**Who and why**
- An industrial automation brand sells drives and motors to builders of small packaging and assembly machines. It needs an AC servo motor for short, quick index moves.
- The motor is made under contract by a maker of small electric motors: 12,000 a year.
- It is a middle-priced product. Cost matters, but not above running quality.

**Ratings**
- 0.45 kW, on a 230 V class three-phase drive
- 6000 rpm
- 1.3 N m lasting at stall; 3.05 N m peak
- Rotor inertia at most 0.4 kg cm²
- Shaft load: 196 N across, 20 mm from the mounting face, and 68 N inward along the axis

**Must fit**
- Machine face: 60 mm square flange, 50 h7 pilot 3 mm high, four M5 screws on a 70 mm circle, driven from behind
- Shaft: 12 h6, tip 30 mm from the face, 4 mm keyway 20 mm long, M4 thread in the end
- Accessory lip seal 14 × 24 × 6, fitted only on order
- Drive: 4 A rms lasting, 10 A rms peak; reads a 5 V incremental encoder with index and commutation tracks
- Two leads, power and feedback, at least 0.8 m long, ending in our round plastic connectors (shell 13 with 9 ways, shell 17 with 28 ways)

**Size and mass**
- At most 110 mm behind the mounting face
- At most 80 mm high over the cable exits, from the flange's lower edge
- At most 1.5 kg with leads

**Environment**
- Air up to 40 °C, bolted to a metal machine plate that carries heat away
- IP65 for the body; the open shaft exit and the connectors are excepted

**Making**
- The volume pays for dies and moulds, but not for an automatic assembly line. People assemble it with simple jigs.
- The encoder must be replaceable without opening the motor itself.

# The design

## What the ratings ask

0.45 kW at 6000 rpm needs 450 / 628 = 0.72 N m. Lasting stall asks more, 1.3 N m with no motion, so heat at stall sizes the winding.

The shaft load acts 26.5 mm ahead of the front bearing's middle, and the bearings stand 62 mm apart. The front one carries 196 × 88.5 / 62 = 280 N, the rear one 84 N.

The flange fixes the width. Length, inertia and copper are left to trade.

## Choices that set the layout

| Question | Taken | Alternative | Why it loses |
|---|---|---|---|
| Stator | 12 separate teeth, wound before they are joined | One-piece ring, needle-wound | The needle must pass a 1.4 mm gap. At about 40% copper instead of 57%, stall loss rises from 57 to 81 W |
| Stack length | 38 mm | 50 mm, which uses up the 110 mm | Inertia reaches about 0.39 kg cm², with no margin, for torque nobody asked for |
| Body | Extruded housing between cast shields | Deep cast pot | 1° draft over 55 mm is 0.96 mm a side, against a finished wall of 1.8 mm |
| Fixed bearing | Front | Rear | The 0.05 mm by which housing and shaft grow apart would appear at the output |
| Encoder | Hollow-shaft unit with its own bearings | Bare disc and reading head | Its gap would depend on shaft float and on clean hand assembly |

The body is 12 mm of front shield, 55 of housing, 10 of rear shield and 21 of encoder cover: 98 mm. The rear bearing's hub reaches 2.4 mm into the ring of resin behind the end windings, which saves that length.

## Torque within 4 A

Eight poles on twelve teeth give short end turns and 400 Hz at full speed. Each tooth carries 43 turns of 0.63 mm wire, with four coils in series per phase, in star. I expect 32 V peak between lines per 1000 rpm. That is 192 V at 6000 rpm, against about 325 V peak from the supply.

- Torque constant: 0.866 × 32 / 104.7 = 0.265 N m per peak ampere.
- At 5.5 A peak (3.9 A rms): 1.46 N m cold. Hot magnets lose about 9%, which leaves 1.33 N m.
- At 14 A peak (9.9 A rms): 3.4 N m hot before saturation. I estimate 3.2 after it.

The copper in a slot side is 43 × 0.312 = 13.4 mm², in 23.5 mm² of room.

## Getting the heat out

With 0.94 Ω a phase, stall loses 3 × 3.9² × 0.94 = 43 W cold and about 57 W hot. At an estimated 0.95 K/W to the air, the housing runs near 95 °C. Epoxy fills the slots and buries the end turns, giving the coils a path to the aluminium.

The stator ring is 56.08 mm in a 56 mm bore. Aluminium outgrows steel by 11.4e-6 × 56 × 75 = 0.048 mm when hot. The loosest pair starts with 0.05 mm, so it keeps almost nothing. A 2 mm dowel in a notch in one segment's back, and the resin, must then stop the ring from turning.

## A light rotor that runs smoothly

Two octagonal cores carry eight magnets each, 3 mm thick, under a 0.2 mm glass band. The rotor is 32 mm in a 33 mm bore, a gap of 0.5 mm.

- Inertia: cores and the shaft in them 0.13, magnets 0.11, balance rings 0.04, the rest 0.04, together 0.32 kg cm².
- Each magnet pulls outward with 0.0033 × 0.014 × 628² = 18 N. Eight of them load the band to 8 × 18 / 2π / (0.2 × 18.8) = 6 MPa.
- Cogging repeats every 15°. The shaft's two core keyways turn one row by an extra 7.5°, which cancels its main part.

## Shaft and bearings

The seal needs a 14 mm land, and the shaft enters the front bearing from behind, so the bore must be larger: a 6002, 15 × 32 × 9. With a rating of about 5.6 kN, its calculated life is (5600 / 280)³ million turns, or 22,000 h at 6000 rpm. Its grease may give out sooner at this heat.

A screwed plate clamps the outer ring, and a snap ring holds the inner one. A 6000 floats at the rear, where a wave washer preloads it with 40 N.

Bending at the 11.7 mm undercut is 196 × 12 / 157 = 15 MPa. The output shoulder stands 8 mm from the mounting face, 1 mm proud of the seal boss, so a hub pushed home runs clear.

## Keeping water out where wires go in

Each body joint is a spigot with a 1 mm O-ring in 0.8 mm of room: 20% squeeze. Each lead enters through a moulded outlet filled with resin, in which a crimped clamp takes the cable's pull. The outlet stands on 0.65 mm feet, which squeeze its 1 mm foam gasket by 35%. The outlets' screw holes are blind.

Wires must not stop the shields from coming off. The phases make half a turn round the rear bearing's hub, and the encoder wires one turn inside the cover. That slack lets each casting stand off while its plug is pulled.

## Pieces and how they are made

| Piece | Material | Process | What it asks of the shape |
|---|---|---|---|
| Front and rear shields, encoder cover | Aluminium A380 | Die cast, machined at fits | Draft, 0.5 mm stock |
| Housing | Aluminium 6063-T6 | Extruded, sawn, bored, painted | One section throughout |
| Laminations | M400-50A | Stamped, varnish-bonded | Carbide die: the ring is held to ±0.015 mm |
| Shaft | Steel C45 | Turned, milled, ground | Centres in both ends; largest at the collar |
| Rotor cores | Sintered steel | Pressed, sintered, bore ground | Straight prism |
| Balance rings | Brass C360 | Turned | Room for balancing holes |
| Bearing plate | Steel DC01 | Stamped, zinc plated | Flat |
| Tooth insulators | PPS-GF40 | Moulded | Parts at its seat on the tooth |
| Coil terminals | Brass C260 | Stamped, tinned | Flat strip |
| Connection board | FR4, four layers | Etched, drilled | Ring round the rear bearing's hub |
| Outlets | PBT-GF30 V0 | Moulded | One slide for the cable hole |
| Gaskets | Silicone foam | Die cut | Flat |
| Cable grommets | NBR | Moulded | Parts at the wide end |
| Films, labels, wire guard | PET | Die cut | Flat |

Bought: bearings, magnets, encoder, connectors, O-rings, keys, dowels, screws, wire and resins.

## Assembly by hand

1. Stack, coat and wind each tooth. Join the twelve, solder on the board, drop the ring into the heated housing, dowel and pot it.
2. Build and balance the rotor. Press it into the front bearing, which is already clamped in its shield, and fit the snap ring.
3. Guide the wound housing over the rotor. Plug in the phases, fit the rear shield and tighten four M3 × 65 tie screws.
4. Mount the encoder, turn its hub to phase it and lock two set screws. Close the cover.

For service, four M2 screws free the cover and give access to the encoder. The tie screws stay tight.

## Check against the brief

| Target | Verdict |
|---|---|
| 0.45 kW, 6000 rpm, 230 V | To be tested |
| 1.3 N m at stall, 40 °C air | To be tested; 1.33 calculated, a thin margin |
| 3.05 N m peak within 10 A rms | To be tested; about 3.2 estimated |
| Inertia 0.4 kg cm² | Met: 0.32 |
| Shaft loads | Met: at most 16 MPa of bending, in the front journal (196 × 26.5 / 331), or 64 MPa with a notch factor of 4, where C45 endures about 250; 280 N on the front bearing, rated 5.6 kN; the 68 N passes through the snap ring, whose groove it presses with 68 / 13.9 = 5 MPa, and the bearing plate's four screws, 17 N each |
| Flange, shaft, seal | Flange and shaft met: 60 mm square, pilot 50 h7 × 3, holes on 70; 12 h6 to 30 mm, keyway 4 × 20, M4. Seal not shown: its 24 mm bore and 14 mm land have only general tolerances, ±0.2 mm, and need H8 and h11, with the land ground; the M5 heads clear the root fillet on spot-faced seats, and their room is still to be tested |
| Connectors, encoder signals | Met by the bought parts: shell 13 with 9 ways, shell 17 with 28; 5 V, index and U, V, W tracks |
| 110 mm behind the face | Met: 98 |
| 80 mm high | Met: 72.4 |
| 1.5 kg | Met: about 1.3 |
| Leads 0.8 m | Met: about 1 m |
| IP65 body | To be tested |
| Encoder replaceable | Met: only the cover comes off, by four M2 screws; the new encoder must be phased again |
| Middle price | Not costed |
| 12,000 a year, by hand with simple jigs | Not shown; each step's time and jig are to be worked out |

Weak spots that stay open, with the last still to be tried:

- The housing is too hot to touch at lasting stall, and no thermal switch guards the winding. The drive must do that, or a switch must go into the winding. I have to ask the buyer about this and about guarding the motor; no answer is in yet. The caution label therefore carries the hot-surface sign, and the mounting instructions must tell the machine builder to place or guard the motor out of reach, with the air round it still at 40 °C or less.
- The shrink fit nearly vanishes when hot. At peak torque the dowel and resin then share 3.05 / 0.028 = 109 N. Their strength under reversing load at 95 °C must be worked out before release; if it falls short, the housing needs a tighter bore.
- The wave washer is highly stressed. Over all tolerances I estimate its force at 16 to 49 N. Its maker must confirm its life and the force it keeps when hot; failing that, the seat must be deepened for a wave spring of several turns in thicker strip, which gives the same force at less stress.
- An 8.5 mm M5 head has 0.2 mm to the cast channel wall, so on a plain seat it would overlap the 0.6 mm root fillet by 0.4 mm and might not sit flat. The four seats are therefore spot-faced from behind, 9.3 mm wide and 0.2 mm deep, which also shaves the channel walls. A head that stands 0.25 mm off centre in its hole reaches 4.25 + 0.25 = 4.5 mm, inside the seat's 4.65. I will try this on the first castings.

design.py (build123d, millimetres) builds the pieces and their assembly, and ends with product, the parts list, where each made piece names the folder of its shop programs. Its other words: bodies: what moves as one, the first standing still; joins: how the copies of a body hold; joints: a tree, each at 0 in the pose drawn; flexible: thin and springy; cables: drawn only; order: each copy with the way it comes from, and how far; show: about six seconds of the product at work; stands: false if it is held, hung or bolted down; mounted: what a wall, door or bench holds; part_of: the larger machine; in_place: wound, tied or threaded where it sits; yearly: how many are made in a year; spec: the ratings, loads, sizes and flows of such a product; drives: what moves each axis; tolerances: datums, sizes and fits that matter, by piece. Part 1 of 3:

FILE: design.py
"""AC servo motor: 60 mm frame, 0.45 kW, 230 V class, 8 poles, 12 wound teeth, incremental encoder, two flying leads.

Round the motor's axis each piece is drawn with z along the shaft (toward its tip), y up and x to the far side.
Names that end in _Z are stations along the shaft, counted from the mounting face.
"""

import math
from functools import cache

from build123d import *


# ---- Mounting face (IEC 60072 style 60 frame: 70 bolt circle, 50 h7 pilot, 12 h6 shaft)
FLANGE = 60
FLANGE_T = 6
FLANGE_CORNER_D, FLANGE_CORNER_R = 80, 2
BOLT_CIRCLE = 70
BOLT_HOLE = 5.5
BOLT_SEAT_D, BOLT_SEAT_DEPTH = 9.3, 0.2  # spot-faced from behind, so that the M5 heads clear the root fillet
PILOT_D = 50
PILOT_H = 3
BOSS_D = 27
BOSS_H = 7
SEAL_SEAT_D = 24  # for the optional lip seal 14 x 24 x 6
SEAL_FLOOR_Z = 1
THROAT_D = 18.5

# ---- Body
AXIS_HEIGHT = FLANGE / 2
BODY = 59.6
CHANNEL = 20.2  # from the middle planes to the walls of the corner channels
CHANNEL_R = 4.5
BODY_EDGE_R = 2
FRONT_L = 12
HOUSING_L = 55
REAR_L = 10
COVER_L = 21
HOUSING_Z = -FRONT_L - HOUSING_L
COVER_Z = HOUSING_Z - REAR_L
TIE_X, TIE_Y = 17.2, 26.7
TIE_SEAT = 4.7  # from the housing to the seat of the tie screws
TIE_RECESS_R = 3.2
LOCK_WASHER_T = 1
TIE_L = 65
KNURL_TEETH, KNURL_DEPTH, KNURL_R = 24, 0.05, 0.9  # on the tie screws' heads
COVER_D = 58
COVER_WALL = 2
COVER_EDGE_R, COVER_BLEND_R = 1, 1.5
EAR_T = 4
EAR_X, EAR_Y = 27.4, 17.4
PAD_W = 28

# ---- Die casting
STOCK = 0.5  # on faces that are machined
DRAFT = 1
CORE_DRAFT = 3
CAST_R, ROOT_R = 1, 0.6

# ---- Threads: size: (pitch, tap drill, clearance hole)
THREADS = {2: (0.4, 1.6, 2.4), 3: (0.5, 2.5, 3.4), 4: (0.7, 3.3, 4.5)}
TAP_DEPTH = {2: 5.2, 3: 6, 4: 8}
DRILL_DEPTH = {2: 6.5, 3: 7.5, 4: 11}
SMALL_SCREW_L, ENCODER_SCREW_L = 8, 4
BUTTON_SCREW_L = 6
OUTLET_TAP_DEPTH, OUTLET_DRILL_DEPTH = 4, 4.6  # blind, as they lie outside the gaskets

# ---- Dowels to ISO 2338, pressed into reamed holes
DOWEL_D, DOWEL_HOLE, DOWEL_DRILL = 2, 1.98, 1.9
PLATE_DOWEL_L, PLATE_DOWEL_IN, PLATE_DOWEL_DEPTH, PLATE_DOWEL_ANGLE, PLATE_DOWEL_PLAY = 6, 4, 5, 45, 0.3
STATOR_DOWEL_L, STATOR_DOWEL_SUNK = 3, 0.05  # it lies under the nameplate

# ---- Spigots and their O-rings
REGISTER_D = 55
SPIGOT_H = 3
SPIGOT_WALL = 1.8
SPIGOT_PLAY = 0.03
CORD = 1
GROOVE_AT, GROOVE_W, GROOVE_DEPTH = 0.7, 1.3, 0.8
LEAD_IN = 0.3
RIM_CHAMFER = 0.8  # inside the rear shield's spigot, to keep it off the coils' terminals

# ---- Bearings, sealed and with C3 play: bore, outside, width, inner ring's outside
FRONT_BEARING = (15, 32, 9, 20.4)  # 6002
REAR_BEARING = (10, 26, 8, 15.1)  # 6000
BALL_D = 4.76
FRONT_SEAT_Z = -2
SEAT_CORNER_R = 0.2  # at that shoulder; a 6002 takes 0.3 at most (ISO 582)
PLATE_Z = FRONT_SEAT_Z - FRONT_BEARING[2]
PLATE_NIP = 0.15  # the outer ring stands so far proud of its seat, and the plate clamps it
PLATE_FLOOR_Z = PLATE_Z + PLATE_NIP
LIP_Z = -0.3
PLATE_PLAY = 0.3  # in the bore of the front shield's spigot, which pilots it
PLATE_OD, PLATE_ID, PLATE_T = REGISTER_D - 2 * SPIGOT_WALL - PLATE_PLAY, 27.5, 1.21
PLATE_SCREW_R, PLATE_SCREWS = 20.5, (0, 90, 180, 270)
FRONT_POCKET_R, FRONT_POCKET_W, FRONT_RIB_ARC, FRONT_POCKET_Z = 22.2, 5.6, 28, -2
REAR_BEARING_Z = -64.5
REAR_SEAT_PLAY = 0.01  # the outer ring floats
WAVE_OD, WAVE_ID, WAVE_T = 25.6, 21.4, 0.3  # when pressed flat
WAVE_FREE, WAVE_H = 2.5, 1.4  # its free height, and its working height, at which it gives 40 N
WAVE_PRESS = 0.4  # it is drawn only so much into its seats
WAVE_Z = REAR_BEARING_Z - REAR_BEARING[2] - WAVE_H
HUB_D = 30.6
REAR_POCKET_DEPTH = 6.5
EARTH_R, EARTH_ANGLE, EARTH_RIB_W, EARTH_RIB_H = 21, 155, 8, 2
TAG_T, TAG_EYE_AT, TOOTHED_WASHER_T = 0.3, 10.5, 0.4

# ---- Shaft (keyways to DIN 6885)
SHAFT_D = 12
SHAFT_TIP_Z = 30
SHAFT_END_CHAMFER = 0.5
SHOULDER_Z = 8  # a hub that is pushed home on it runs clear of the boss
UNDERCUT_D, UNDERCUT_W = 11.7, 0.9
SEAL_LAND_D = 14
KEY_W, KEY_DEPTH, KEY_L = 4, 2.5, 20
KEY_ANGLE = 35
JOURNAL_OVER = 0.01  # about m5
JOURNAL_Z = 0.3
CLIP_GROOVE_D, CLIP_GROOVE_W = 14.4, 1.1
CLIP_T, CLIP_W, CLIP_GAP = 1, 1.5, 2  # a snap ring without lugs, which passes the front shield's throat
COLLAR_D = 19
ROTOR_BORE, ROTOR_SEAT_PLAY = 16, 0.02  # the cores slide on over their keys and are bonded
ROTOR_SEAT_D = ROTOR_BORE - ROTOR_SEAT_PLAY
CORE_KEY, CORE_KEY_L, CORE_KEY_DEPTH, CORE_KEY_CHAMFER = 3, 10, 1.8, 0.2
CORE_KEYWAY_W, CORE_KEYWAY_TO = 3.1, 9.4
REAR_SHOULDER_D = 13
STUB_D, STUB_END_Z = 9.5, -94
CENTRE_D, TIP_SINK_D = 3, 4.6  # the 60 degree centres in its two ends
CENTRE_DEPTH = CENTRE_D / 2 / math.tan(math.radians(30))

# ---- Stator: 12 segments, 43 turns of 0.63 in five layers on each tooth, four coils in series a phase, in star, potted under vacuum
# 32 V peak between lines per 1000 rpm, 0.94 ohms a phase; hot, 1.33 N m at 5.5 A peak and 3.2 N m at 14 A peak
# At lasting stall on its heat-sink plate in air of 40 C it loses 57 W: the winding reaches 105 C and the housing 95 C
TEETH = 12
CORE_D, CORE_BORE, STACK_L = 56, 33, 38
CORE_OVER = 0.08  # the housing is shrunk on; at 95 C it has lost 0.048 of this
RELIEF_W, RELIEF_DEPTH = 0.9, 0.2  # lets the stack seat on its shoulder
SHEET_T = 0.5
SHEETS = round(STACK_L / SHEET_T)
STACK_FRONT_Z = -20
STACK_REAR_Z = STACK_FRONT_Z - STACK_L
FIRST_TOOTH = -120
TOOTH_W, YOKE_AT = 4.2, 25
SHOE_W, SHOE_ROOT, SHOE_TIP = 7.2, 17.4, 16.9
TONGUE_AT, TONGUE_R, TONGUE_PLAY = 26.85, 0.5, 0.03
NOTCH_W, NOTCH_AT = 2.1, 26.55  # in each segment's back, for the insulators' lugs and the housing's dowel
PUNCH_R = 0.3
COAT_T, COAT_R = 0.2, 26.25  # the epoxy coat that lines the slots, and how far out it covers the stack's ends
SADDLE_H, SADDLE_R = 0.8, 0.7
CHEEK_H, CHEEK_T, OUTER_CHEEK_W, CHEEK_DRAFT = 4.2, 0.95, 11.4, 1
PEG_D, WIRE_GAP = 2.5, 1.6
LUG_W, LUG_T, LUG_L, LUG_PLAY = 2, 0.7, 1.7, 0.05
FLANK_GAP = 0.12  # half the room for the film between two phases
FILM_T, FILM_L, FILM_FROM, FILM_TO = 0.19, 46, 17, 25.6
WIRE_D, COIL_CORNER = 0.63, 0.9  # no turn lies in the corner where two segments meet
TERMINAL_T, TERMINAL_W, TERMINAL_AT, TERMINAL_DEPTH = 0.46, 0.8, 25.9, 2.8
TERMINAL_HOLE, TERMINAL_BARB = 0.9, 0.05
PIN_CIRCLE_R, PIN_ANGLE, PIN_L = 23.6, 7.5, 2.2
PIN_U, PIN_V = PIN_CIRCLE_R * math.cos(math.radians(PIN_ANGLE)), PIN_CIRCLE_R * math.sin(math.radians(PIN_ANGLE))
BOARD_OD, BOARD_ID, BOARD_T, BOARD_HOLE = 49.8, 33.6, 1.6, 1.2
BOARD_Z = STACK_REAR_Z - COAT_T - CHEEK_H - TERMINAL_W
POTTING_COVER, PIN_COVER = 0.3, 1  # resin over the front cheeks, and over the tips of the terminals
POTTING_GAP = 0.3  # air between the resin and the rear shield

# ---- The phases' plug and its socket on the board, over the first tooth: (outward, round, along the shaft)
PHASE_SOCKET, PHASE_PLUG = (4.2, 14, 4.6), (3, 12.6, 6.6)
PHASE_SOCKET_AT, PHASE_SOCKET_FLOOR, PHASE_PITCH, PHASE_TAIL_L = 18.8, 1.2, 4.2, 2
PLUG_GRIP, PLUG_KEY = 0.06, 0.8  # of both plugs; the key is a corner that is cut off
PHASE_LOOP_R, PHASE_BEND = 21.3, 5  # the cores' half turn in the rear shield, which lets it be drawn off the shaft and unplugged

# ---- Rotor: two rows of eight magnets, skewed against cogging by the keyways in the shaft; air gap 0.5
POLES = 8
ROTOR_D, BAND_T = 32, 0.2
ROTOR_FLATS, ROTOR_CORE_L, SKEW = 25.6, STACK_L / 2, 7.5
ROTOR_ROWS = [(STACK_FRONT_Z - (k + 0.5) * ROTOR_CORE_L, k * (180 + SKEW)) for k in range(2)]  # each core's middle, and the angle of its key
MAGNET_W, MAGNET_EDGE, MAGNET_L = 9.8, 1.2, 18.8
MAGNET_T = (ROTOR_D - ROTOR_FLATS) / 2 - BAND_T
RING_T, RING_CHAMFER, RING_BORE, BAND_LAP = 2.5, 0.4, 15.95, 1.5
RING_D = ROTOR_D - 2 * BAND_T - 0.04

# ---- Encoder: it rides on the shaft in bearings of its own, and a spring plate keeps it from turning
# It is phased against the back EMF by its hub, which locks at any angle, and trimmed in the plate's slots. Its levels count from the rear shield's face
ENCODER_D, ENCODER_NECK_D = 36.8, 35.2
ENCODER_FRONT, ENCODER_SHOULDER, ENCODER_BACK, ENCODER_CAP_END = -2.5, -8.5, -10.5, -18.3
ENCODER_SCREW_R, ENCODER_TRIM = 21.5, 8
SPRING_T, SPRING_W, SPRING_FOOT_T, SPRING_FOOT_W = 0.3, 3.5, 0.6, 11
ENCODER_BOARD_T = 1.6
ENCODER_BORE, ENCODER_HUB_D, ENCODER_COLLAR_D, ENCODER_COLLAR_L = 9.525, 12, 17.6, 4.5
SET_SCREW_L, SET_SCREW_ANGLES = 4, (0, 120)
SET_SCREW_Z = STUB_END_Z + ENCODER_COLLAR_L / 2
SOCKET_W, SOCKET_H, SOCKET_WALL, SOCKET_FROM, SOCKET_TO, PLUG_TO = 11.2, 4.4, 0.8, 9.5, 14.5, 17
SOCKET_Z = COVER_Z + ENCODER_BACK - ENCODER_BOARD_T - SOCKET_H / 2
LOOP_R, LOOP_BEND = 22.9, 4.4  # the wires' spare turn inside the cover, which lets it be drawn off and unplugged
GUARD_D, GUARD_T, GUARD_PLAY = 52.6, 0.5, 0.3  # the ring that keeps this turn behind the encoder's shoulder

# ---- Cable outlets, drawn as they stand: x along the shaft, z up, origin in the middle of the base
CABLE_D = 7
GASKET_T, FOOT_H = 1, 0.65  # the outlet is screwed down on two feet, which leaves its foam gasket squeezed by 35 %
FOOT_REACH, FOOT_INSET, FOOT_PLAY = 2.3, 0.1, 0.25  # from the screw inward; from the outlet's walls; to the gasket
SKIRT_GAP = 0.3  # under the power outlet's walls, where they reach over the housing
SLOT_W = 3.5  # of the slots in the castings, which pass the phases' contacts, the earth tag and the encoder's plug
SLEEVE_W, SLEEVE_WALL, SLEEVE_L, SLEEVE_IN = 5, 0.25, 5.5, 1  # as it lies flattened in its slot; its end stands in the resin
FERRULE_BORE, FERRULE_T, FERRULE_W, FERRULE_AT, FERRULE_EAR = 6.5, 0.4, 4, 3.4, (3, 1.8)  # the clamp that is crimped on each jacket
JACKET_IN = 9.2  # from the outlet's outer face to the jacket's end
OUTLET_DRAFT, OUTLET_WALL, OUTLET_EDGE_R = 1.5, 1.2, 0.8
OUTLET_SEAT = 4
OUTLET_INNER_R, OUTLET_BOSS_WALL, OUTLET_BOSS_R = 0.45, 1.1, 4.2
OUTLET_HEIGHT = AXIS_HEIGHT + BODY / 2 + FOOT_H
# slot: its station and its length; wires: how far from the slot's middle they go down
POWER_OUTLET = dict(z=-66, length=21, width=25, height=11.9, cut=(0, 0), end_r=1.5, back=7, screw=(-4.7, 10), recess=5.4, cable=(10.5, 0, 5.4), heading=0,
                    slot=(-71.75, 8.8), wires=0)
SIGNAL_OUTLET = dict(z=-90, length=15, width=27.6, height=9.3, cut=(6.8, 8.1), end_r=4, back=0, screw=(-3, 11.2), recess=4.6, cable=(4.8, -8.92, 4.3), heading=-40,
                     slot=(-92.7, 11.2), wires=3)
SLOT_DEPTH = 5.6
BOOT_D, BOOT_TIP_D, BOOT_L, BOOT_FLARE_R = 9.4, 7.8, 3, 6
BOOT_BORE = 6.6  # it is stretched over the jacket
DOWNTURN_R, BUNDLE_W = 5.4, 2.9  # of the cores, on their way down through the resin

# ---- Labels
LABEL_T = 0.1
NAMEPLATE, NAMEPLATE_Z = (26.5, 19.5), -40
CAUTION_LABEL = (22, 13)

# ---- Connectors: circular plastic series, shell 13 (3/4-20 UNEF) and shell 17 (15/16-20 UNEF)
POWER_PLUG = dict(d=21.6, thread=19.05, mouth=17.5, grooves=(2.6,), flange=28, flats=24.5, barrel=28, collar=24.2, shell=22.4, taper=16, pin=1.6, pins=[(0, 0), (0, 3.8), (3.8, 3.8), (-3.8, 3.8)])
SIGNAL_PLUG = dict(d=26, thread=23.8, mouth=21.5, grooves=(2.6, 5.6, 8.6), flange=32, flats=28, barrel=13.2, collar=29, shell=27, taper=12, pin=1,
                   pins=[(2.9 * (k - (n - 1) / 2), 2.5 * row) for row, n in ((0, 6), (-1, 5), (-2, 4)) for k in range(n)])
PLUG_FLANGE_AT, PLUG_FLANGE_T, PLUG_MOUTH_L, PLUG_THREAD_L = 10.6, 2.6, 12, 7
BACKSHELL_L, BACKSHELL_NECK, BACKSHELL_RIBS, RIB_L = 29, 18, 10, 10.5
CLAMP_L, CLAMP_SPAN, CLAMP_W, CLAMP_RING_L = 6, 17, 24, 3
CLAMP_GAP, CLAMP_SEAT = 0.6, 3.2
SHRINK_D, SHRINK_L = 8, 23  # the heat-shrink sleeve behind the power connector's clamp
TIE_BUNDLE, TIE_W, TIE_T, TIE_HEAD = 21.6, 2.5, 1, (5, 4.7, 4.4)

UP = (Align.CENTER, Align.CENTER, Align.MIN)
DOWN = (Align.CENTER, Align.CENTER, Align.MAX)


def slope(degrees):
    return math.tan(math.radians(degrees))


def polar(radius, degrees):
    return radius * math.cos(math.radians(degrees)), radius * math.sin(math.radians(degrees))


def four(x, y):
    return [(x, y), (-x, y), (-x, -y), (x, -y)]


def outline(points, plane=Plane.XY):
    """A closed sketch through the points; a third number rounds that corner."""
    with BuildSketch(plane) as sketch:
        Polygon(*[p[:2] for p in points], align=None)
        for p in points:
            if len(p) > 2:
                fillet(sketch.vertices().sort_by_distance((p[0], p[1], 0))[0], p[2])
    return sketch.sketch


def drafted(sketch, start, end, degrees):
    """A prism on the sketch from the level start to the level end, its sides leaning inward."""
    neutral = Plane((0, 0, start), z_dir=(0, 0, end - start))
    blocks = [Solid.extrude(face.moved(Pos(Z=start)), (0, 0, end - start)) for face in sketch.faces()]
    return Compound([block.draft([face for face in block.faces() if abs(face.normal_at().Z) < 0.5], neutral, degrees) for block in blocks])


def half_section(points):
    """The sketch (radius, z) of a piece or a cut that is revolved about z."""
    return outline(points, Plane.XZ)


def body_profile(grow=0.0):
    """The body's square with its four corner channels."""
    side, wall = BODY / 2 + grow, CHANNEL + grow
    corner = [(side, wall, BODY_EDGE_R + grow), (wall, wall, CHANNEL_R - grow), (wall, side, BODY_EDGE_R + grow)]
    points = []
    for _ in range(4):
        points += corner
        corner = [(-y, x, r) for x, y, r in corner]
    return outline(points)


def tapped_hole(size, tapped, drilled):
    """The section of a tapped hole that goes down from z = 0: blind with its drill's point, or through if it is tapped as deep as it is drilled."""
    core = THREADS[size][1] / 2
    tip = [(core, -tapped), (core, -drilled), (0, -drilled - core / slope(59))] if drilled > tapped else [(0, -tapped)]
    return half_section([(0, 0), (size / 2, 0), (size / 2, -tapped), *tip])


@cache
def tap(size, tapped=None, drilled=None):
    with BuildPart() as hole:
        revolve(tapped_hole(size, tapped or TAP_DEPTH[size], drilled or tapped or DRILL_DEPTH[size]), Axis.Z)
    return hole.part


def dowel_hole():
    """Drilled blind and reamed, down from z = 0."""
    r = DOWEL_HOLE / 2
    with BuildPart() as hole:
        revolve(half_section([(0, 0), (r, 0), (r, -PLATE_DOWEL_DEPTH), (0, -PLATE_DOWEL_DEPTH - r / slope(59))]), Axis.Z)
    return hole.part


def spigot(d, z, way):
    """The turned outside of a spigot with its O-ring groove, from the joint face at z to its tip."""
    r, root = (d - SPIGOT_PLAY) / 2, d / 2 - GROOVE_DEPTH
    steps = [(r, 0), (r, GROOVE_AT), (root, GROOVE_AT), (root, GROOVE_AT + GROOVE_W), (r, GROOVE_AT + GROOVE_W), (r, SPIGOT_H - LEAD_IN), (r - LEAD_IN, SPIGOT_H)]
    return [(radius, z + way * h) for radius, h in steps]


TIE_HOLES = four(TIE_X, TIE_Y)
EAR_HOLES = four(EAR_X, EAR_Y)
BOLT_HOLES = [polar(BOLT_CIRCLE / 2, 45 + 90 * k) for k in range(4)]
PLATE_HOLES = [polar(PLATE_SCREW_R, a) for a in PLATE_SCREWS]
PLATE_DOWEL = polar(PLATE_SCREW_R, PLATE_DOWEL_ANGLE)
ENCODER_HOLES = [(ENCODER_SCREW_R, 0), (-ENCODER_SCREW_R, 0)]
EARTH_HOLE = polar(EARTH_R, EARTH_ANGLE)
EARTH_Z = HOUSING_Z - REAR_POCKET_DEPTH + EARTH_RIB_H
TOOTH_ANGLES = [FIRST_TOOTH + k * 360 / TEETH for k in range(TEETH)]


def outlet_screws(outlet):
    """Where an outlet's screws enter the casting under it: (across, station)."""
    along, across = outlet["screw"]
    return [(side * across, outlet["z"] + along) for side in (-1, 1)]


def wire_slot(outlet, z):
    """The slot that is milled under an outlet, in a casting whose origin is at the station z."""
    station, length = outlet["slot"]
    with BuildPart() as slot:
        with BuildSketch(Plane((0, BODY / 2, station - z), x_dir=(1, 0, 0), z_dir=(0, 1, 0))):
            SlotOverall(length, SLOT_W)
        extrude(amount=-SLOT_DEPTH)
    return slot.part


# ======================================================================== castings and housing
@cache
def front_shield_casting():
    """As it leaves the die, which parts at the mounting face."""
    rear, tip, floor = -FRONT_L - STOCK, -FRONT_L - SPIGOT_H - STOCK, PLATE_FLOOR_Z - STOCK
    r, bore, seat = REGISTER_D / 2 + STOCK, REGISTER_D / 2 - SPIGOT_WALL - STOCK, FRONT_BEARING[1] / 2 - STOCK
    lean = slope(CORE_DRAFT)
    with BuildPart() as casting:
        with Locations((0, 0, -FLANGE_T)):
            Box(FLANGE_CORNER_D, FLANGE_CORNER_D, FLANGE_T + STOCK, align=UP)
        add(drafted(body_profile((FLANGE - BODY) / 2), STOCK, rear, DRAFT))
        fillet(casting.faces().filter_by(Plane.XY).sort_by(Axis.Z)[1].inner_wires()[0].edges(), ROOT_R)
        with BuildSketch(mode=Mode.PRIVATE) as flange:
            Rectangle(FLANGE, FLANGE)
            Circle(FLANGE_CORNER_D / 2, mode=Mode.INTERSECT)
            fillet(flange.vertices(), FLANGE_CORNER_R)
        add(drafted(flange.sketch, STOCK, rear, DRAFT), mode=Mode.INTERSECT)
        pilot = PILOT_D / 2 + STOCK
        revolve(half_section([(0, 0), (pilot + 1, 0), (pilot + 1, STOCK), (pilot + 0.1, STOCK, ROOT_R), (pilot - 0.05, PILOT_H), (BOSS_D / 2 + 0.1, PILOT_H, ROOT_R),
                              (BOSS_D / 2 - 0.1, BOSS_H + STOCK), (0, BOSS_H + STOCK)]), Axis.Z)  # pilot and seal boss
        revolve(half_section([(0, rear + 1), (r + 1, rear + 1), (r + 1, rear), (r + 0.1, rear, ROOT_R), (r - 0.05, tip), (0, tip)]), Axis.Z)  # spigot
        seal, throat, relief = SEAL_SEAT_D / 2 - STOCK, THROAT_D / 2 - STOCK, PLATE_ID / 2 - STOCK
        revolve(half_section([(0, BOSS_H + STOCK), (seal + 3 * lean, BOSS_H + STOCK), (seal - 3 * lean, SEAL_FLOOR_Z + STOCK, ROOT_R), (throat + 0.1, SEAL_FLOOR_Z + STOCK), (throat, STOCK),
                              (throat + 0.1, LIP_Z - STOCK), (relief - 0.1, LIP_Z - STOCK, ROOT_R), (relief, FRONT_SEAT_Z - STOCK), (seat - 4.5 * lean, FRONT_SEAT_Z - STOCK, ROOT_R), (seat + 4.5 * lean, floor),
                              (bore - 2 * lean, floor), (bore + 2 * lean, tip), (0, tip)]), Axis.Z, mode=Mode.SUBTRACT)  # cored bores
        with BuildSketch(mode=Mode.PRIVATE) as pockets:  # between the ribs that carry the bearing hub, the plate's screws and its dowel
            ribs = sorted([*PLATE_SCREWS, PLATE_DOWEL_ANGLE, 360])
            for rib, following in zip(ribs, ribs[1:]):
                SlotArc(Edge.make_circle(FRONT_POCKET_R, start_angle=rib + FRONT_RIB_ARC / 2, end_angle=following - FRONT_RIB_ARC / 2), FRONT_POCKET_W)
        add(drafted(pockets.sketch, floor, FRONT_POCKET_Z, 1.5 * DRAFT), mode=Mode.SUBTRACT)
        fillet([e for f in casting.faces().filter_by(Plane.XY).filter_by_position(Axis.Z, FRONT_POCKET_Z - 0.01, FRONT_POCKET_Z + 0.01) if f.center().length > 15 for e in f.edges()], CAST_R)
    return casting.part


def front_turning():
    """The two turned outlines of the front shield, from outside in: the mounting side and the bearing side."""
    far, pilot, seal, throat, seat = FLANGE_CORNER_D / 2 + 1, PILOT_D / 2, SEAL_SEAT_D / 2, THROAT_D / 2, FRONT_BEARING[1] / 2
    tip, bore = -FRONT_L - SPIGOT_H, REGISTER_D / 2 - SPIGOT_WALL
    face = [(far, 0), (pilot, 0), (pilot, PILOT_H - LEAD_IN), (pilot - LEAD_IN, PILOT_H)]
    seal_seat = [(seal + LEAD_IN, BOSS_H), (seal, BOSS_H - LEAD_IN), (seal, SEAL_FLOOR_Z), (throat, SEAL_FLOOR_Z)]
    joint = [(far, -FRONT_L), *spigot(REGISTER_D, -FRONT_L, -1)]
    bearing_seat = [(bore + LEAD_IN, tip), (bore, tip + LEAD_IN), (bore, PLATE_FLOOR_Z), (seat + LEAD_IN, PLATE_FLOOR_Z), (seat, PLATE_FLOOR_Z + LEAD_IN), (seat, FRONT_SEAT_Z, SEAT_CORNER_R),
                    (PLATE_ID / 2, FRONT_SEAT_Z), (PLATE_ID / 2, LIP_Z), (throat, LIP_Z)]
    return face, seal_seat, joint, bearing_seat


@cache
def make_front_shield():
    face, seal_seat, joint, bearing_seat = front_turning()
    far, tip = face[0][0], bearing_seat[0][1]
    with BuildPart() as shield:
        add(front_shield_casting())
        revolve(half_section([*face, (face[-1][0], PILOT_H + 1), (far, PILOT_H + 1)]), Axis.Z, mode=Mode.SUBTRACT)
        revolve(half_section([(0, BOSS_H + 1), (BOSS_D, BOSS_H + 1), (BOSS_D, BOSS_H), *seal_seat, *bearing_seat[::-1], *joint[::-1], (far, tip - 1), (0, tip - 1)]), Axis.Z, mode=Mode.SUBTRACT)
        with Locations(*BOLT_HOLES):
            Cylinder(BOLT_HOLE / 2, FLANGE_T, align=DOWN, mode=Mode.SUBTRACT)
        with Locations(*[(*p, BOLT_SEAT_DEPTH - FLANGE_T) for p in BOLT_HOLES]):
            Cylinder(BOLT_SEAT_D / 2, FRONT_L, align=DOWN, mode=Mode.SUBTRACT)
        with Locations(*[Location((*p, -FRONT_L), (180, 0, 0)) for p in TIE_HOLES], *[Location((*p, PLATE_FLOOR_Z), (180, 0, 0)) for p in PLATE_HOLES]):
            add(tap(3), mode=Mode.SUBTRACT)
        with Locations(Location((*PLATE_DOWEL, PLATE_FLOOR_Z), (180, 0, 0))):
            add(dowel_hole(), mode=Mode.SUBTRACT)
    return shield.part


def housing_bore():
    """The turned bore from the rear end to the front: the stator's seat, its shoulder and the front register."""
    seat, register, shoulder = CORE_D / 2, REGISTER_D / 2, STACK_FRONT_Z - HOUSING_Z
    return [(seat + 0.4, 0), (seat, 0.4), (seat, shoulder), (register, shoulder), (register, HOUSING_L - 0.4), (register + 0.4, HOUSING_L)]


@cache
def make_housing():
    with BuildPart() as housing:
        with BuildSketch():
            add(body_profile())
            with Locations(*TIE_HOLES):
                Circle(THREADS[3][2] / 2, mode=Mode.SUBTRACT)
        extrude(amount=HOUSING_L)
        revolve(half_section([(0, 0), *housing_bore(), (0, HOUSING_L)]), Axis.Z, mode=Mode.SUBTRACT)
        with Locations((0, 0, STACK_FRONT_Z - HOUSING_Z)):
            Cylinder(CORE_D / 2 + RELIEF_DEPTH, RELIEF_W, align=DOWN, mode=Mode.SUBTRACT)
        with Locations(Location((-BODY / 2, 0, NAMEPLATE_Z - HOUSING_Z), (0, 90, 0))):  # for the dowel that clocks the stator
            Cylinder(DOWEL_HOLE / 2, STATOR_DOWEL_L, align=UP, mode=Mode.SUBTRACT)
    return housing.part


@cache
def rear_shield_casting():
    """As it leaves the die, which parts at the face toward the housing."""
    back, tip = -REAR_L - STOCK, SPIGOT_H + STOCK
    r, rim, seat = CORE_D / 2 + STOCK, CORE_D / 2 - SPIGOT_WALL, REAR_BEARING[1] / 2 - STOCK
    lean, washer = slope(CORE_DRAFT), WAVE_Z - HOUSING_Z + STOCK
    with BuildPart() as casting:
        with BuildSketch(mode=Mode.PRIVATE) as rim_line:
            add(body_profile())
            with Locations((0, BODY / 2)):
                Rectangle(PAD_W - 1, 2 * STOCK)  # stock for the outlet's seat
        add(drafted(rim_line.sketch, STOCK, back, DRAFT))
        with BuildSketch(Plane.XY.offset(back)):  # recesses for the heads of the tie screws
            with Locations(*four(TIE_X + 10 - TIE_RECESS_R, TIE_Y + 10 - TIE_RECESS_R)):
                RectangleRounded(20, 20, TIE_RECESS_R)
        extrude(amount=-TIE_SEAT - back, taper=2 * DRAFT, mode=Mode.SUBTRACT)
        revolve(half_section([(0, 0), (r + 0.8, 0), (r + 0.8, STOCK), (r + 0.1, STOCK, ROOT_R), (r - 0.05, tip), (0, tip)]), Axis.Z)  # spigot in the housing
        outer, inner = REGISTER_D / 2 + STOCK, REGISTER_D / 2 - SPIGOT_WALL - STOCK
        revolve(half_section([(inner - 1, back + 1), (outer + 0.7, back + 1), (outer + 0.7, back), (outer, back, ROOT_R), (outer - 0.15, back - SPIGOT_H), (inner + 0.1, back - SPIGOT_H), (inner - 0.1, back, ROOT_R),
                              (inner - 1, back)]), Axis.Z)  # spigot in the cover
        deep = (tip + REAR_POCKET_DEPTH) * slope(2)
        revolve(half_section([(HUB_D / 2, tip), (rim, tip), (rim - deep, -REAR_POCKET_DEPTH, CAST_R), (HUB_D / 2 + deep, -REAR_POCKET_DEPTH, CAST_R)]), Axis.Z, mode=Mode.SUBTRACT)  # room for the wires
        throat = THROAT_D / 2 - STOCK
        revolve(half_section([(0, tip), (seat + 5 * lean, tip), (seat - 5 * lean, washer, ROOT_R), (throat + 4 * lean, washer), (throat, back), (0, back)]), Axis.Z, mode=Mode.SUBTRACT)  # cored bores
        with BuildSketch(Plane.XY.offset(-REAR_POCKET_DEPTH)):  # rib for the earth screw
            with Locations(Location(EARTH_HOLE, EARTH_ANGLE)):
                Rectangle(rim - HUB_D / 2 + 2, EARTH_RIB_W)
        extrude(amount=EARTH_RIB_H, taper=2 * CORE_DRAFT)
        fillet([edge for edge in casting.edges(Select.LAST) if edge.length < 15], ROOT_R)
    return casting.part


def rear_turning():
    """The turned outlines of the rear shield, from outside in: the bearing side and the encoder side."""
    far, seat, throat, washer = FLANGE_CORNER_D / 2 - 2, (REAR_BEARING[1] + REAR_SEAT_PLAY) / 2, THROAT_D / 2, WAVE_Z - HOUSING_Z
    bore = REGISTER_D / 2 - SPIGOT_WALL
    joint = [(far, 0), *spigot(CORE_D, 0, 1)]
    bearing_seat = [(seat + 0.5, SPIGOT_H), (seat, SPIGOT_H - 0.5), (seat, washer), (throat, washer)]
    cover_joint = [(far, -REAR_L), *spigot(REGISTER_D, -REAR_L, -1)]
    encoder_seat = [(bore, -REAR_L - SPIGOT_H), (bore, -REAR_L), (throat, -REAR_L)]
    return joint, bearing_seat, cover_joint, encoder_seat


def rim_chamfer():
    """Its mouth on the spigot's tip, and its end in the air inside the cast wall."""
    mouth = CORE_D / 2 - SPIGOT_WALL + RIM_CHAMFER
    return (mouth, SPIGOT_H), (mouth - 1.5 * RIM_CHAMFER, SPIGOT_H - 1.5 * RIM_CHAMFER)


@cache
def make_rear_shield():
    joint, bearing_seat, cover_joint, encoder_seat = rear_turning()
    far, tip = joint[0][0], encoder_seat[0][1]
    with BuildPart() as shield:
        add(rear_shield_casting())
        revolve(half_section([(0, SPIGOT_H + 1), (far, SPIGOT_H + 1), *joint, *bearing_seat, *encoder_seat[::-1], *cover_joint[::-1], (far, tip - 1), (0, tip - 1)]), Axis.Z, mode=Mode.SUBTRACT)
        mouth, end = rim_chamfer()
        revolve(half_section([mouth, end, (end[0], SPIGOT_H)]), Axis.Z, mode=Mode.SUBTRACT)
        with Locations((0, BODY / 2 + 1, -REAR_L / 2)):
            Box(BODY, 2, 2 * REAR_L, mode=Mode.SUBTRACT)  # the outlet's seat, flush with the housing
        with Locations(*TIE_HOLES):
            Cylinder(THREADS[3][2] / 2, TIE_SEAT, align=DOWN, mode=Mode.SUBTRACT)
        with Locations(*[Location((*p, -REAR_L), (180, 0, 0)) for p in EAR_HOLES]):
            add(tap(2), mode=Mode.SUBTRACT)
        with Locations(*[Location((*p, -REAR_L), (180, 0, 0)) for p in ENCODER_HOLES]):
            add(tap(2, REAR_L - REAR_POCKET_DEPTH + 1), mode=Mode.SUBTRACT)
        with Locations(Location((*EARTH_HOLE, -REAR_L), (180, 0, 0))):
            add(tap(3, REAR_L), mode=Mode.SUBTRACT)
        with Locations(*[Location((x, BODY / 2, z - HOUSING_Z), (-90, 0, 0)) for x, z in outlet_screws(POWER_OUTLET)]):
            add(tap(2, OUTLET_TAP_DEPTH, OUTLET_DRILL_DEPTH), mode=Mode.SUBTRACT)
        add(wire_slot(POWER_OUTLET, HOUSING_Z), mode=Mode.SUBTRACT)
    return shield.part


@cache
def encoder_cover_casting():
    """As it leaves the die, which parts at the rim."""
    inside = REGISTER_D / 2 - STOCK
    with BuildPart() as casting:
        with BuildSketch(mode=Mode.PRIVATE) as cup:
            Circle(COVER_D / 2)
            Rectangle(PAD_W + 0.6, BODY / 2 + STOCK + 0.3, align=(Align.CENTER, Align.MIN))
            fillet(cup.vertices().group_by(Axis.Y)[-2], COVER_BLEND_R)
        add(drafted(cup.sketch, STOCK, -COVER_L, 1.2 * DRAFT))
        fillet(casting.faces().sort_by(Axis.Z)[0].edges(), COVER_EDGE_R)
        with BuildSketch(mode=Mode.PRIVATE) as ears:
            shrink = 2 * (REAR_L + STOCK) * slope(DRAFT)
            RectangleRounded(BODY - shrink, 2 * CHANNEL - shrink, BODY_EDGE_R)
        add(drafted(ears.sketch, STOCK, -EAR_T, 1.5 * DRAFT))
        fillet([casting.edges().sort_by_distance((*corner, -EAR_T / 2))[0] for corner in four(math.sqrt((COVER_D / 2) ** 2 - CHANNEL**2), CHANNEL)], COVER_BLEND_R)
        floor = COVER_WALL - COVER_L
        revolve(half_section([(0, STOCK), (inside + 0.1, STOCK), (inside + 0.1 + floor * slope(2.2), floor, 1.5), (0, floor)]), Axis.Z, mode=Mode.SUBTRACT)
    return casting.part


def cover_register():
    r = REGISTER_D / 2
    return [(r + 0.4, 0), (r, -0.4), (r, -SPIGOT_H - 0.4), (r - 1.5, -SPIGOT_H - 0.4)]


@cache
def make_encoder_cover():
    register = cover_register()
    with BuildPart() as cover:
        add(encoder_cover_casting())
        revolve(half_section([(0, 1), (FLANGE, 1), (FLANGE, 0), *register, (0, register[-1][1])]), Axis.Z, mode=Mode.SUBTRACT)
        with Locations((0, BODY / 2 + 1, -COVER_L / 2)):
            Box(BODY, 2, 2 * COVER_L, mode=Mode.SUBTRACT)  # the outlet's seat
        with Locations(*EAR_HOLES):
            Cylinder(THREADS[2][2] / 2, EAR_T, align=DOWN, mode=Mode.SUBTRACT)
        with Locations(*[Location((x, BODY / 2, z - COVER_Z), (-90, 0, 0)) for x, z in outlet_screws(SIGNAL_OUTLET)]):
            add(tap(2, OUTLET_TAP_DEPTH, OUTLET_DRILL_DEPTH), mode=Mode.SUBTRACT)
        add(wire_slot(SIGNAL_OUTLET, COVER_Z), mode=Mode.SUBTRACT)
    return cover.part


@cache
def make_bearing_plate():
    with BuildPart() as plate:
        with BuildSketch():
            Circle(PLATE_OD / 2)
            Circle(PLATE_ID / 2, mode=Mode.SUBTRACT)
            with Locations(*PLATE_HOLES):
                Circle(THREADS[3][2] / 2, mode=Mode.SUBTRACT)
            with Locations(PLATE_DOWEL):
                Circle((DOWEL_D + PLATE_DOWEL_PLAY) / 2, mode=Mode.SUBTRACT)
        extrude(amount=PLATE_T)
    return plate.part


@cache
def make_wire_guard():
    return tube(GUARD_D, ENCODER_NECK_D + GUARD_PLAY, GUARD_T)


# ======================================================================== rotor
def shaft_outline():
    """(radius, station) from the tip to the collar, and from the rear end to the collar."""
    out, land, journal = SHAFT_D / 2, SEAL_LAND_D / 2, (FRONT_BEARING[0] + JOURNAL_OVER) / 2
    collar, seat, shoulder = COLLAR_D / 2, ROTOR_SEAT_D / 2, REAR_SHOULDER_D / 2
    rear_journal, stub = (REAR_BEARING[0] + JOURNAL_OVER) / 2, STUB_D / 2
    collar_end, seat_end, journal_end, c = STACK_FRONT_Z + RING_T, STACK_REAR_Z - RING_T - 1, WAVE_Z + 0.5, LEAD_IN
    front = [(out - SHAFT_END_CHAMFER, SHAFT_TIP_Z), (out, SHAFT_TIP_Z - SHAFT_END_CHAMFER), (out, SHOULDER_Z), (land - c, SHOULDER_Z), (land, SHOULDER_Z - c), (land, SEAL_FLOOR_Z + c),
             (journal, JOURNAL_Z), (journal, PLATE_Z), (collar, PLATE_Z)]
    rear = [(stub - c, STUB_END_Z), (stub, STUB_END_Z + c), (stub, journal_end), (rear_journal, journal_end + 0.6), (rear_journal, REAR_BEARING_Z), (shoulder, REAR_BEARING_Z), (shoulder, seat_end),
            (seat - c, seat_end), (seat, seat_end + 0.8), (seat, collar_end), (collar, collar_end)]
    return front, rear


def core_key_place(z, turn):
    """The middle of the floor of a core's keyway in the shaft, with x along the shaft."""
    return Location((0, 0, z), (0, 0, turn)) * Location((ROTOR_SEAT_D / 2 - CORE_KEY_DEPTH, 0, 0), (0, 90, 0))


@cache
def make_shaft():
    front, rear = shaft_outline()
    with BuildPart() as shaft:
        revolve(half_section([(0, SHAFT_TIP_Z), *front, *rear[::-1], (CENTRE_D / 2, STUB_END_Z), (0, STUB_END_Z + CENTRE_DEPTH)]), Axis.Z)
        for root, z, width in ((UNDERCUT_D, SHOULDER_Z, UNDERCUT_W), (CLIP_GROOVE_D, FRONT_SEAT_Z, CLIP_GROOVE_W)):
            with Locations((0, 0, z)):
                add(tube(COLLAR_D, root, width), mode=Mode.SUBTRACT)
        with Locations((0, 0, SHAFT_TIP_Z)):
            add(tap(4), mode=Mode.SUBTRACT)
            Cone(0, TIP_SINK_D / 2, TIP_SINK_D / 2 / slope(30), align=DOWN, mode=Mode.SUBTRACT)
        with BuildSketch(Plane.YZ.offset(SHAFT_D / 2 - KEY_DEPTH)):  # keyway, open at the tip
            with Locations((0, SHAFT_TIP_Z)):
                SlotOverall(2 * KEY_L, KEY_W, rotation=90)
        extrude(amount=KEY_DEPTH + 1, mode=Mode.SUBTRACT)
        with BuildSketch(*[core_key_place(*row) for row in ROTOR_ROWS]):
            SlotOverall(CORE_KEY_L, CORE_KEY)
        extrude(amount=CORE_KEY, mode=Mode.SUBTRACT)
    return shaft.part


def rotor_core_bore(stock=0.0):
    """With the keyway under the middle of a magnet."""
    with BuildSketch() as bore:
        Circle(ROTOR_BORE / 2 - stock)
        Rectangle(CORE_KEYWAY_TO, CORE_KEYWAY_W, align=(Align.MIN, Align.CENTER))
        fillet(bore.vertices().group_by(Axis.X)[-1], PUNCH_R)
    return bore.sketch


@cache
def make_rotor_core():
    with BuildPart() as core:
        with BuildSketch() as section:
            RegularPolygon(ROTOR_FLATS / 2, POLES, major_radius=False, rotation=180 / POLES)
            fillet(section.vertices(), 0.8)
            add(rotor_core_bore(), mode=Mode.SUBTRACT)
        extrude(amount=ROTOR_CORE_L)
    return core.part


@cache
def make_magnet():
    with BuildPart() as magnet:
        with BuildSketch():
            with BuildLine():
                Polyline((MAGNET_EDGE, MAGNET_W / 2), (0, MAGNET_W / 2), (0, -MAGNET_W / 2), (MAGNET_EDGE, -MAGNET_W / 2))
                ThreePointArc((MAGNET_EDGE, -MAGNET_W / 2), (MAGNET_T, 0), (MAGNET_EDGE, MAGNET_W / 2))
            make_face()
        extrude(amount=MAGNET_L / 2, both=True)
    return magnet.part


@cache
def make_balance_ring():
    """Without the small holes that are drilled to balance each rotor"""
    with BuildPart() as ring:
        with BuildSketch():
            Circle(RING_D / 2)
            Circle(RING_BORE / 2, mode=Mode.SUBTRACT)
        extrude(amount=RING_T)
        chamfer(ring.edges().filter_by(GeomType.CIRCLE).filter_by(lambda e: e.radius < RING_BORE * 0.6), RING_CHAMFER)
    return ring.part


def tube(outside, inside, length):
    with BuildPart() as ring:
        with BuildSketch():
            Circle(outside / 2)
            Circle(inside / 2, mode=Mode.SUBTRACT)
        extrude(amount=length)
    return ring.part


def make_rotor_band():
    return tube(ROTOR_D, ROTOR_D - 2 * BAND_T, STACK_L + 2 * BAND_LAP)


# ======================================================================== stator segment, with x along its tooth
HALF_PITCH = 180 / TEETH
COIL_IN, COIL_OUT, COIL_SIDE = SHOE_ROOT + COAT_T, YOKE_AT - COAT_T, TOOTH_W / 2 + COAT_T
LUG_OUT = NOTCH_AT + LUG_PLAY + LUG_T


def flank(u):
    """How far to the side the insulator and the coil may reach, at u from the motor's axis."""
    return u * slope(HALF_PITCH) - FLANK_GAP


def both_sides(half):
    return half + [(u, -v, *r) for u, v, *r in half[::-1]]

@cache
def make_lamination():
    half = [(CORE_D, CORE_D * slope(HALF_PITCH)), (YOKE_AT, YOKE_AT * slope(HALF_PITCH)), (YOKE_AT, TOOTH_W / 2, PUNCH_R), (SHOE_ROOT, TOOTH_W / 2, PUNCH_R), (SHOE_TIP, SHOE_W / 2, PUNCH_R), (CORE_BORE / 2 - 2, SHOE_W / 2)]
    with BuildPart() as lamination:
        with BuildSketch():
            add(outline(both_sides(half)))
            Circle((CORE_D + CORE_OVER) / 2, mode=Mode.INTERSECT)
            Circle(CORE_BORE / 2, mode=Mode.SUBTRACT)
            with PolarLocations(TONGUE_AT, 1, HALF_PITCH):
                Circle(TONGUE_R)
            with PolarLocations(TONGUE_AT, 1, -HALF_PITCH):
                Circle(TONGUE_R + TONGUE_PLAY, mode=Mode.SUBTRACT)
            add(outline(both_sides([(NOTCH_AT, NOTCH_W / 2, PUNCH_R), (CORE_D, NOTCH_W / 2)])), mode=Mode.SUBTRACT)
        extrude(amount=SHEET_T)
    return lamination.part


@cache
def make_slot_coat():
    """Epoxy powder, fused on a segment's slot faces and ends without a seam; its back, bore and joint faces are masked. Centred on the stack."""
    half = [(CORE_D, CORE_D * slope(HALF_PITCH)), (COIL_OUT, COIL_OUT * slope(HALF_PITCH)), (COIL_OUT, COIL_SIDE), (COIL_IN, COIL_SIDE), (SHOE_TIP + COAT_T, SHOE_W / 2 + COAT_T),
            (CORE_BORE / 2 - 2, SHOE_W / 2 + COAT_T)]
    with BuildPart() as coat:
        with BuildSketch():
            add(outline(both_sides(half)))
            Circle(COAT_R, mode=Mode.INTERSECT)
            Circle(CORE_BORE / 2, mode=Mode.SUBTRACT)
        extrude(amount=STACK_L / 2 + COAT_T, both=True)
        extrude(make_lamination().faces().sort_by(Axis.Z)[0], amount=STACK_L / 2, both=True, mode=Mode.SUBTRACT)
    return coat.part


@cache
def make_insulator():
    """The cap on one end of a tooth: z = 0 lies on the coat. The coil is wound over its saddle, between its cheeks."""
    inner, outer = COIL_IN - CHEEK_T, COIL_OUT + CHEEK_T
    with BuildPart() as insulator:
        with BuildSketch(mode=Mode.PRIVATE) as cheeks:
            with Locations((TERMINAL_AT, PIN_V), (TERMINAL_AT, -PIN_V)):  # pegs: they hold the wire's ends during winding, and then take the terminals
                Circle(PEG_D / 2)
            Rectangle(2 * COIL_OUT, OUTER_CHEEK_W, mode=Mode.SUBTRACT)
            add(outline(both_sides([(outer, OUTER_CHEEK_W / 2), (COIL_OUT, OUTER_CHEEK_W / 2)])))
            Rectangle(CORE_D, WIRE_GAP, mode=Mode.SUBTRACT)
            add(outline(both_sides([(COIL_IN, flank(COIL_IN)), (inner, flank(inner))])))
            fillet(cheeks.vertices().filter_by_position(Axis.X, outer - 0.01, outer + 0.01).filter_by(lambda v: WIRE_GAP < abs(v.Y) < PIN_V + PEG_D / 2), PUNCH_R)
        add(drafted(cheeks.sketch, 0, CHEEK_H, CHEEK_DRAFT))
        saddle = [(COIL_SIDE, 0), (COIL_SIDE - 0.03, SADDLE_H, SADDLE_R), (0.03 - COIL_SIDE, SADDLE_H, SADDLE_R), (-COIL_SIDE, 0)]
        extrude(outline(saddle, Plane.YZ.offset(COIL_IN - CHEEK_T / 2)), amount=COIL_OUT - COIL_IN + CHEEK_T, dir=(1, 0, 0))
        add(drafted(outline(both_sides([(LUG_OUT, LUG_W / 2), (COIL_OUT, LUG_W / 2)])), 0, SADDLE_H, CHEEK_DRAFT))
        add(drafted(outline(both_sides([(LUG_OUT, LUG_W / 2), (LUG_OUT - LUG_T, LUG_W / 2)])), 0, -LUG_L, CHEEK_DRAFT))  # lug in the segment's notch
        with Locations((TERMINAL_AT, PIN_V, CHEEK_H), (TERMINAL_AT, -PIN_V, CHEEK_H)):
            Cylinder(TERMINAL_HOLE / 2, TERMINAL_DEPTH, align=DOWN, mode=Mode.SUBTRACT)
    return insulator.part


@cache
def make_coil():
    """Centred on the stack; its two ends rise to the terminals at -z. Its turns are drawn as one solid"""
    inside_l = STACK_L + 2 * (COAT_T + SADDLE_H)
    with BuildPart() as coil:
        for u, side in ((COIL_IN, flank(COIL_IN)), (COIL_OUT - COIL_CORNER, flank(COIL_OUT - COIL_CORNER)), (COIL_OUT, flank(COIL_OUT) - COIL_CORNER)):
            ends = min(side - COIL_SIDE, CHEEK_H - SADDLE_H - 0.2)
            with BuildSketch(Plane.YZ.offset(u)):
                RectangleRounded(2 * side, inside_l + 2 * ends, SADDLE_R + ends)
        loft(ruled=True)
        with BuildSketch(Plane.YZ.offset(COIL_IN)):
            RectangleRounded(2 * COIL_SIDE, inside_l, SADDLE_R)
        extrude(amount=COIL_OUT - COIL_IN, mode=Mode.SUBTRACT)
        with BuildSketch(Plane.XY.offset(-inside_l / 2 - 1)):  # the wire's ends, laid against the terminals
            with Locations(*[(COIL_OUT - 0.7 * WIRE_D, side * (PIN_V - TERMINAL_T / 2 - WIRE_D / 2 + 0.1)) for side in (-1, 1)]):
                Circle(WIRE_D / 2)
            Rectangle(CORE_D, 2 * PIN_V - TERMINAL_T, mode=Mode.INTERSECT)
        extrude(amount=-(CHEEK_H + TERMINAL_W - SADDLE_H - 1.1))
    return coil.part


@cache
def make_phase_film():
    """It parts the two coils of a slot and their end turns."""
    with BuildPart() as film:
        with BuildSketch():
            RectangleRounded(FILM_TO - FILM_FROM, FILM_L, 0.5)
        extrude(amount=FILM_T)
    return film.part


FILM_PLACE = Rotation(0, 0, HALF_PITCH) * Location(((FILM_FROM + FILM_TO) / 2, FILM_T / 2, 0), (90, 0, 0))  # from the middle of the stack


def terminal_outline():
    """A barbed leg in the insulator's peg, an arm over the coil on which the board rests, and a pin through the board. (0, 0) is the mouth of the peg's hole."""
    w, pin, top = TERMINAL_W / 2, PIN_U - TERMINAL_AT, TERMINAL_W + PIN_L
    leg = [(w, -TERMINAL_DEPTH + 0.3, 0.35), (w, -1.9), (w + TERMINAL_BARB, -1.2), (w, -1.1)]
    return [*leg, (w, TERMINAL_W, 0.8), (pin + w, TERMINAL_W), (pin + w, top, 0.35), (pin - w, top, 0.35), (pin - w, 0, 0.5), (-w, 0), *[(-u, *rest) for u, *rest in leg[::-1]]]


@cache
def make_terminal():
    with BuildPart() as terminal:
        extrude(outline(terminal_outline()), amount=TERMINAL_T, dir=(0, 0, 1))
    return terminal.part


TERMINAL_PLACES = [Location((TERMINAL_AT, v - TERMINAL_T / 2, -COAT_T - CHEEK_H), (-90, 0, 0)) for v in (-PIN_V, PIN_V)]  # from the rear end of the stack
PIN_HOLES = [polar(PIN_CIRCLE_R, tooth + side * PIN_ANGLE) for tooth in TOOTH_ANGLES for side in (-1, 1)]
PHASE_TAILS = [(math.hypot(PHASE_SOCKET_AT, v), FIRST_TOOTH + math.degrees(math.atan2(v, PHASE_SOCKET_AT))) for v in (-PHASE_PITCH, 0, PHASE_PITCH)]  # (radius, angle) of U, V and W
PHASE_PLACE = Location((*polar(PHASE_SOCKET_AT, FIRST_TOOTH), BOARD_Z - BOARD_T), (0, 0, FIRST_TOOTH))


@cache
def make_connection_board():
    with BuildPart() as board:
        with BuildSketch():
            Circle(BOARD_OD / 2)
            Circle(BOARD_ID / 2, mode=Mode.SUBTRACT)
            with Locations(*PIN_HOLES, *[polar(*tail) for tail in PHASE_TAILS]):
                Circle(BOARD_HOLE / 2, mode=Mode.SUBTRACT)
        extrude(amount=BOARD_T)
    return board.part


def potting(section, way, once=()):
    """The resin round the coils at the front (way 1) or rear end (-1) of the stack, which is z = 0. It fills the slots too, where it isn't drawn"""
    middle, on_coat = Pos(Z=-way * STACK_L / 2), [(CORE_BORE / 2, way * COAT_T), (COAT_R, way * COAT_T), (COAT_R, 0)]
    embedded = [Rotation(90 - 90 * way, 0, 0) * Pos(Z=COAT_T) * make_insulator(), middle * make_coil(), middle * FILM_PLACE * make_phase_film(),
                *[place * make_terminal() for place in TERMINAL_PLACES if way < 0]]
    with BuildPart() as resin:
        revolve(half_section(on_coat + section), Axis.Z)
        add([*once, *[Rotation(0, 0, tooth) * part for tooth in TOOTH_ANGLES for part in embedded]], mode=Mode.SUBTRACT)
    return resin.solids().sort_by(SortBy.VOLUME)[-1]


def make_front_potting():
    wall, top = REGISTER_D / 2, COAT_T + CHEEK_H + POTTING_COVER
    return potting([(wall, 0), (wall, top), (CORE_BORE / 2, top)], 1)


def make_rear_potting():
    """It buries the terminals and the whole board, inside the rear shield's spigot; only the socket's mouth stands out."""
    wall, board, rim = CORE_D / 2, BOARD_Z - STACK_REAR_Z, CORE_D / 2 - SPIGOT_WALL - POTTING_GAP
    step, top = HOUSING_Z + SPIGOT_H + POTTING_GAP - STACK_REAR_Z, board - PIN_L - PIN_COVER
    section = [(wall, 0), (wall, step), (rim + RIM_CHAMFER + POTTING_GAP / 2, step), (rim, step - RIM_CHAMFER - POTTING_GAP / 2), (rim, top + LEAD_IN), (rim - LEAD_IN, top), (CORE_BORE / 2, top)]
    return potting(section, -1, [Pos(Z=board - BOARD_T) * tube(BOARD_OD, BOARD_ID, BOARD_T), Pos(Z=-STACK_REAR_Z) * PHASE_PLACE * phase_socket_body()])


# ======================================================================== cable outlets
def outlet_plan(outlet, inset=0.0, wider=0.0):
    """The outlet's footprint; the encoder's has its near front corner cut off, square to the cable."""
    x, y = outlet["length"] / 2, outlet["width"] / 2
    along, across = outlet["cut"]
    corner = [(x - along - wider * along / across, -y - wider), (x, across - y)] if along else [(x, -y - wider)]
    with BuildSketch() as plan:
        Polygon(*corner, (x, y + wider), (-x, y + wider), (-x, -y - wider), align=None)
        if inset:
            offset(amount=-inset, kind=Kind.INTERSECTION)
    return plan.sketch


def outlet_body(outlet, inset=0.0):
    """The arch of its end view, trimmed to the footprint."""
    y, top, r = outlet["width"] / 2 - inset, outlet["height"] - inset, max(outlet["end_r"] - inset, 0.5)
    lean = top * slope(OUTLET_DRAFT)
    with BuildPart() as body:
        extrude(outline([(y, 0), (y - lean, top, r), (lean - y, top, r), (-y, 0)], Plane.YZ), amount=outlet["length"], both=True)
        add(drafted(outlet_plan(outlet, inset, 2), 0, top + 1, OUTLET_DRAFT), mode=Mode.INTERSECT)
        if outlet["back"]:  # its rear wall leans further
            split(bisect_by=Plane((inset - outlet["length"] / 2, 0, 0), z_dir=(1, 0, -slope(outlet["back"]))))
    return body.part


def screw_recesses(outlet, width):
    along, across = outlet["screw"]
    with BuildSketch() as recesses:
        with Locations((along, across + 4), (along, -across - 4)):
            SlotCenterToCenter(8, width, rotation=90)
    return recesses.sketch


def feet(outlet, play=0.0, beyond=-FOOT_INSET):
    """The two rear corners of an outlet's base, which stand on the casting."""
    along, across = outlet["screw"]
    front, inner = along + FOOT_REACH + play, across - FOOT_REACH - play
    rear, outer = -outlet["length"] / 2 - beyond, outlet["width"] / 2 + beyond
    with BuildSketch() as corners:
        with Locations(*[((front + rear) / 2, side * (inner + outer) / 2) for side in (-1, 1)]):
            RectangleRounded(front - rear, outer - inner, OUTLET_EDGE_R + play)
    return corners.sketch


def cable_plane(outlet):
    """The middle of the cable where it leaves the outlet's wall; z points along the cable."""
    way = Vector(*polar(1, outlet["heading"]))
    return Plane(Vector(outlet["cable"]) - way * outlet["cable"][2] * slope(OUTLET_DRAFT), x_dir=(0, 0, 1), z_dir=way)


def outlet_room(outlet):
    """The hollow that the mould's core leaves, between the two screw bosses."""
    along, across = outlet["screw"]
    boss, top = outlet["recess"] / 2 + OUTLET_BOSS_WALL, outlet["height"]
    with BuildPart() as room:
        add(outlet_body(outlet, OUTLET_WALL))
        with BuildSketch(mode=Mode.PRIVATE) as bosses:
            with Locations(*[(along + boss - 10, side * (across - boss + 10)) for side in (-1, 1)]):
                RectangleRounded(20, 20, OUTLET_BOSS_R)
        add(drafted(bosses.sketch, top, 0, OUTLET_DRAFT / 2), mode=Mode.SUBTRACT)
        fillet([edge for edge in room.edges() if edge.center().Z > 0.1], OUTLET_INNER_R)
    return room.part


def cable_pin(outlet):
    """The cable's hole through the wall, a little tapered."""
    with BuildPart() as pin:
        with Locations(cable_plane(outlet).offset(-OUTLET_WALL - 0.3)):
            Cone(CABLE_D / 2 + 0.02, CABLE_D / 2 + 0.06, OUTLET_WALL + 1, align=UP)
    return pin.part


def outlet_shell(outlet):
    along, across = outlet["screw"]
    with BuildPart() as shell:
        add(outlet_body(outlet))
        ends = [face for face in shell.faces() if abs(face.normal_at().X) > 0.5]
        fillet({edge for face in ends for edge in face.edges() if edge.center().Z > 0.1}, OUTLET_EDGE_R)
        add(drafted(screw_recesses(outlet, outlet["recess"]), outlet["height"], OUTLET_SEAT, OUTLET_DRAFT / 2), mode=Mode.SUBTRACT)
        add(outlet_room(outlet), mode=Mode.SUBTRACT)
        add(cable_pin(outlet), mode=Mode.SUBTRACT)
        add(drafted(feet(outlet), 0, -FOOT_H, 2 * OUTLET_DRAFT))
        with Locations((along, across, -FOOT_H), (along, -across, -FOOT_H)):
            Cone(THREADS[2][2] / 2, THREADS[2][2] / 2 - 0.05, FOOT_H + OUTLET_SEAT + 0.01, align=UP, mode=Mode.SUBTRACT)
    return shell.part


POWER_SEAT_END = HOUSING_Z - POWER_OUTLET["z"]  # where the rear shield's milled seat ends under the power outlet


@cache
def make_power_outlet():
    with BuildPart() as outlet:
        add(outlet_shell(POWER_OUTLET))
        with BuildSketch(mode=Mode.PRIVATE) as skirt:
            add(outlet_plan(POWER_OUTLET, FOOT_INSET))
            fillet(skirt.vertices(), OUTLET_EDGE_R)
            add(outlet_plan(POWER_OUTLET, OUTLET_WALL - FOOT_INSET), mode=Mode.SUBTRACT)
            with Locations((POWER_SEAT_END, 0)):
                Rectangle(BODY, BODY, align=(Align.MAX, Align.CENTER), mode=Mode.SUBTRACT)
        add(drafted(skirt.sketch, 0, SKIRT_GAP - FOOT_H, 2 * OUTLET_DRAFT))
    return outlet.part


@cache
def make_encoder_outlet():
    return outlet_shell(SIGNAL_OUTLET)


def wire_hole(outlet):
    """Where the wires go down into the casting, from the middle of the outlet's base."""
    return outlet["slot"][0] - outlet["z"], outlet["wires"]


def core_way(outlet):
    """The middle of the cores as (point, heading): at the jacket's end, and where they begin and end their turn down into the casting."""
    wall = cable_plane(outlet)
    start, over_hole = wall.origin - wall.z_dir * JACKET_IN, Vector(*wire_hole(outlet), wall.origin.Z)
    approach = (over_hole - start).normalized()
    return [(start, approach), (over_hole - approach * DOWNTURN_R, approach), (over_hole - Vector(0, 0, DOWNTURN_R), Vector(0, 0, -1))]
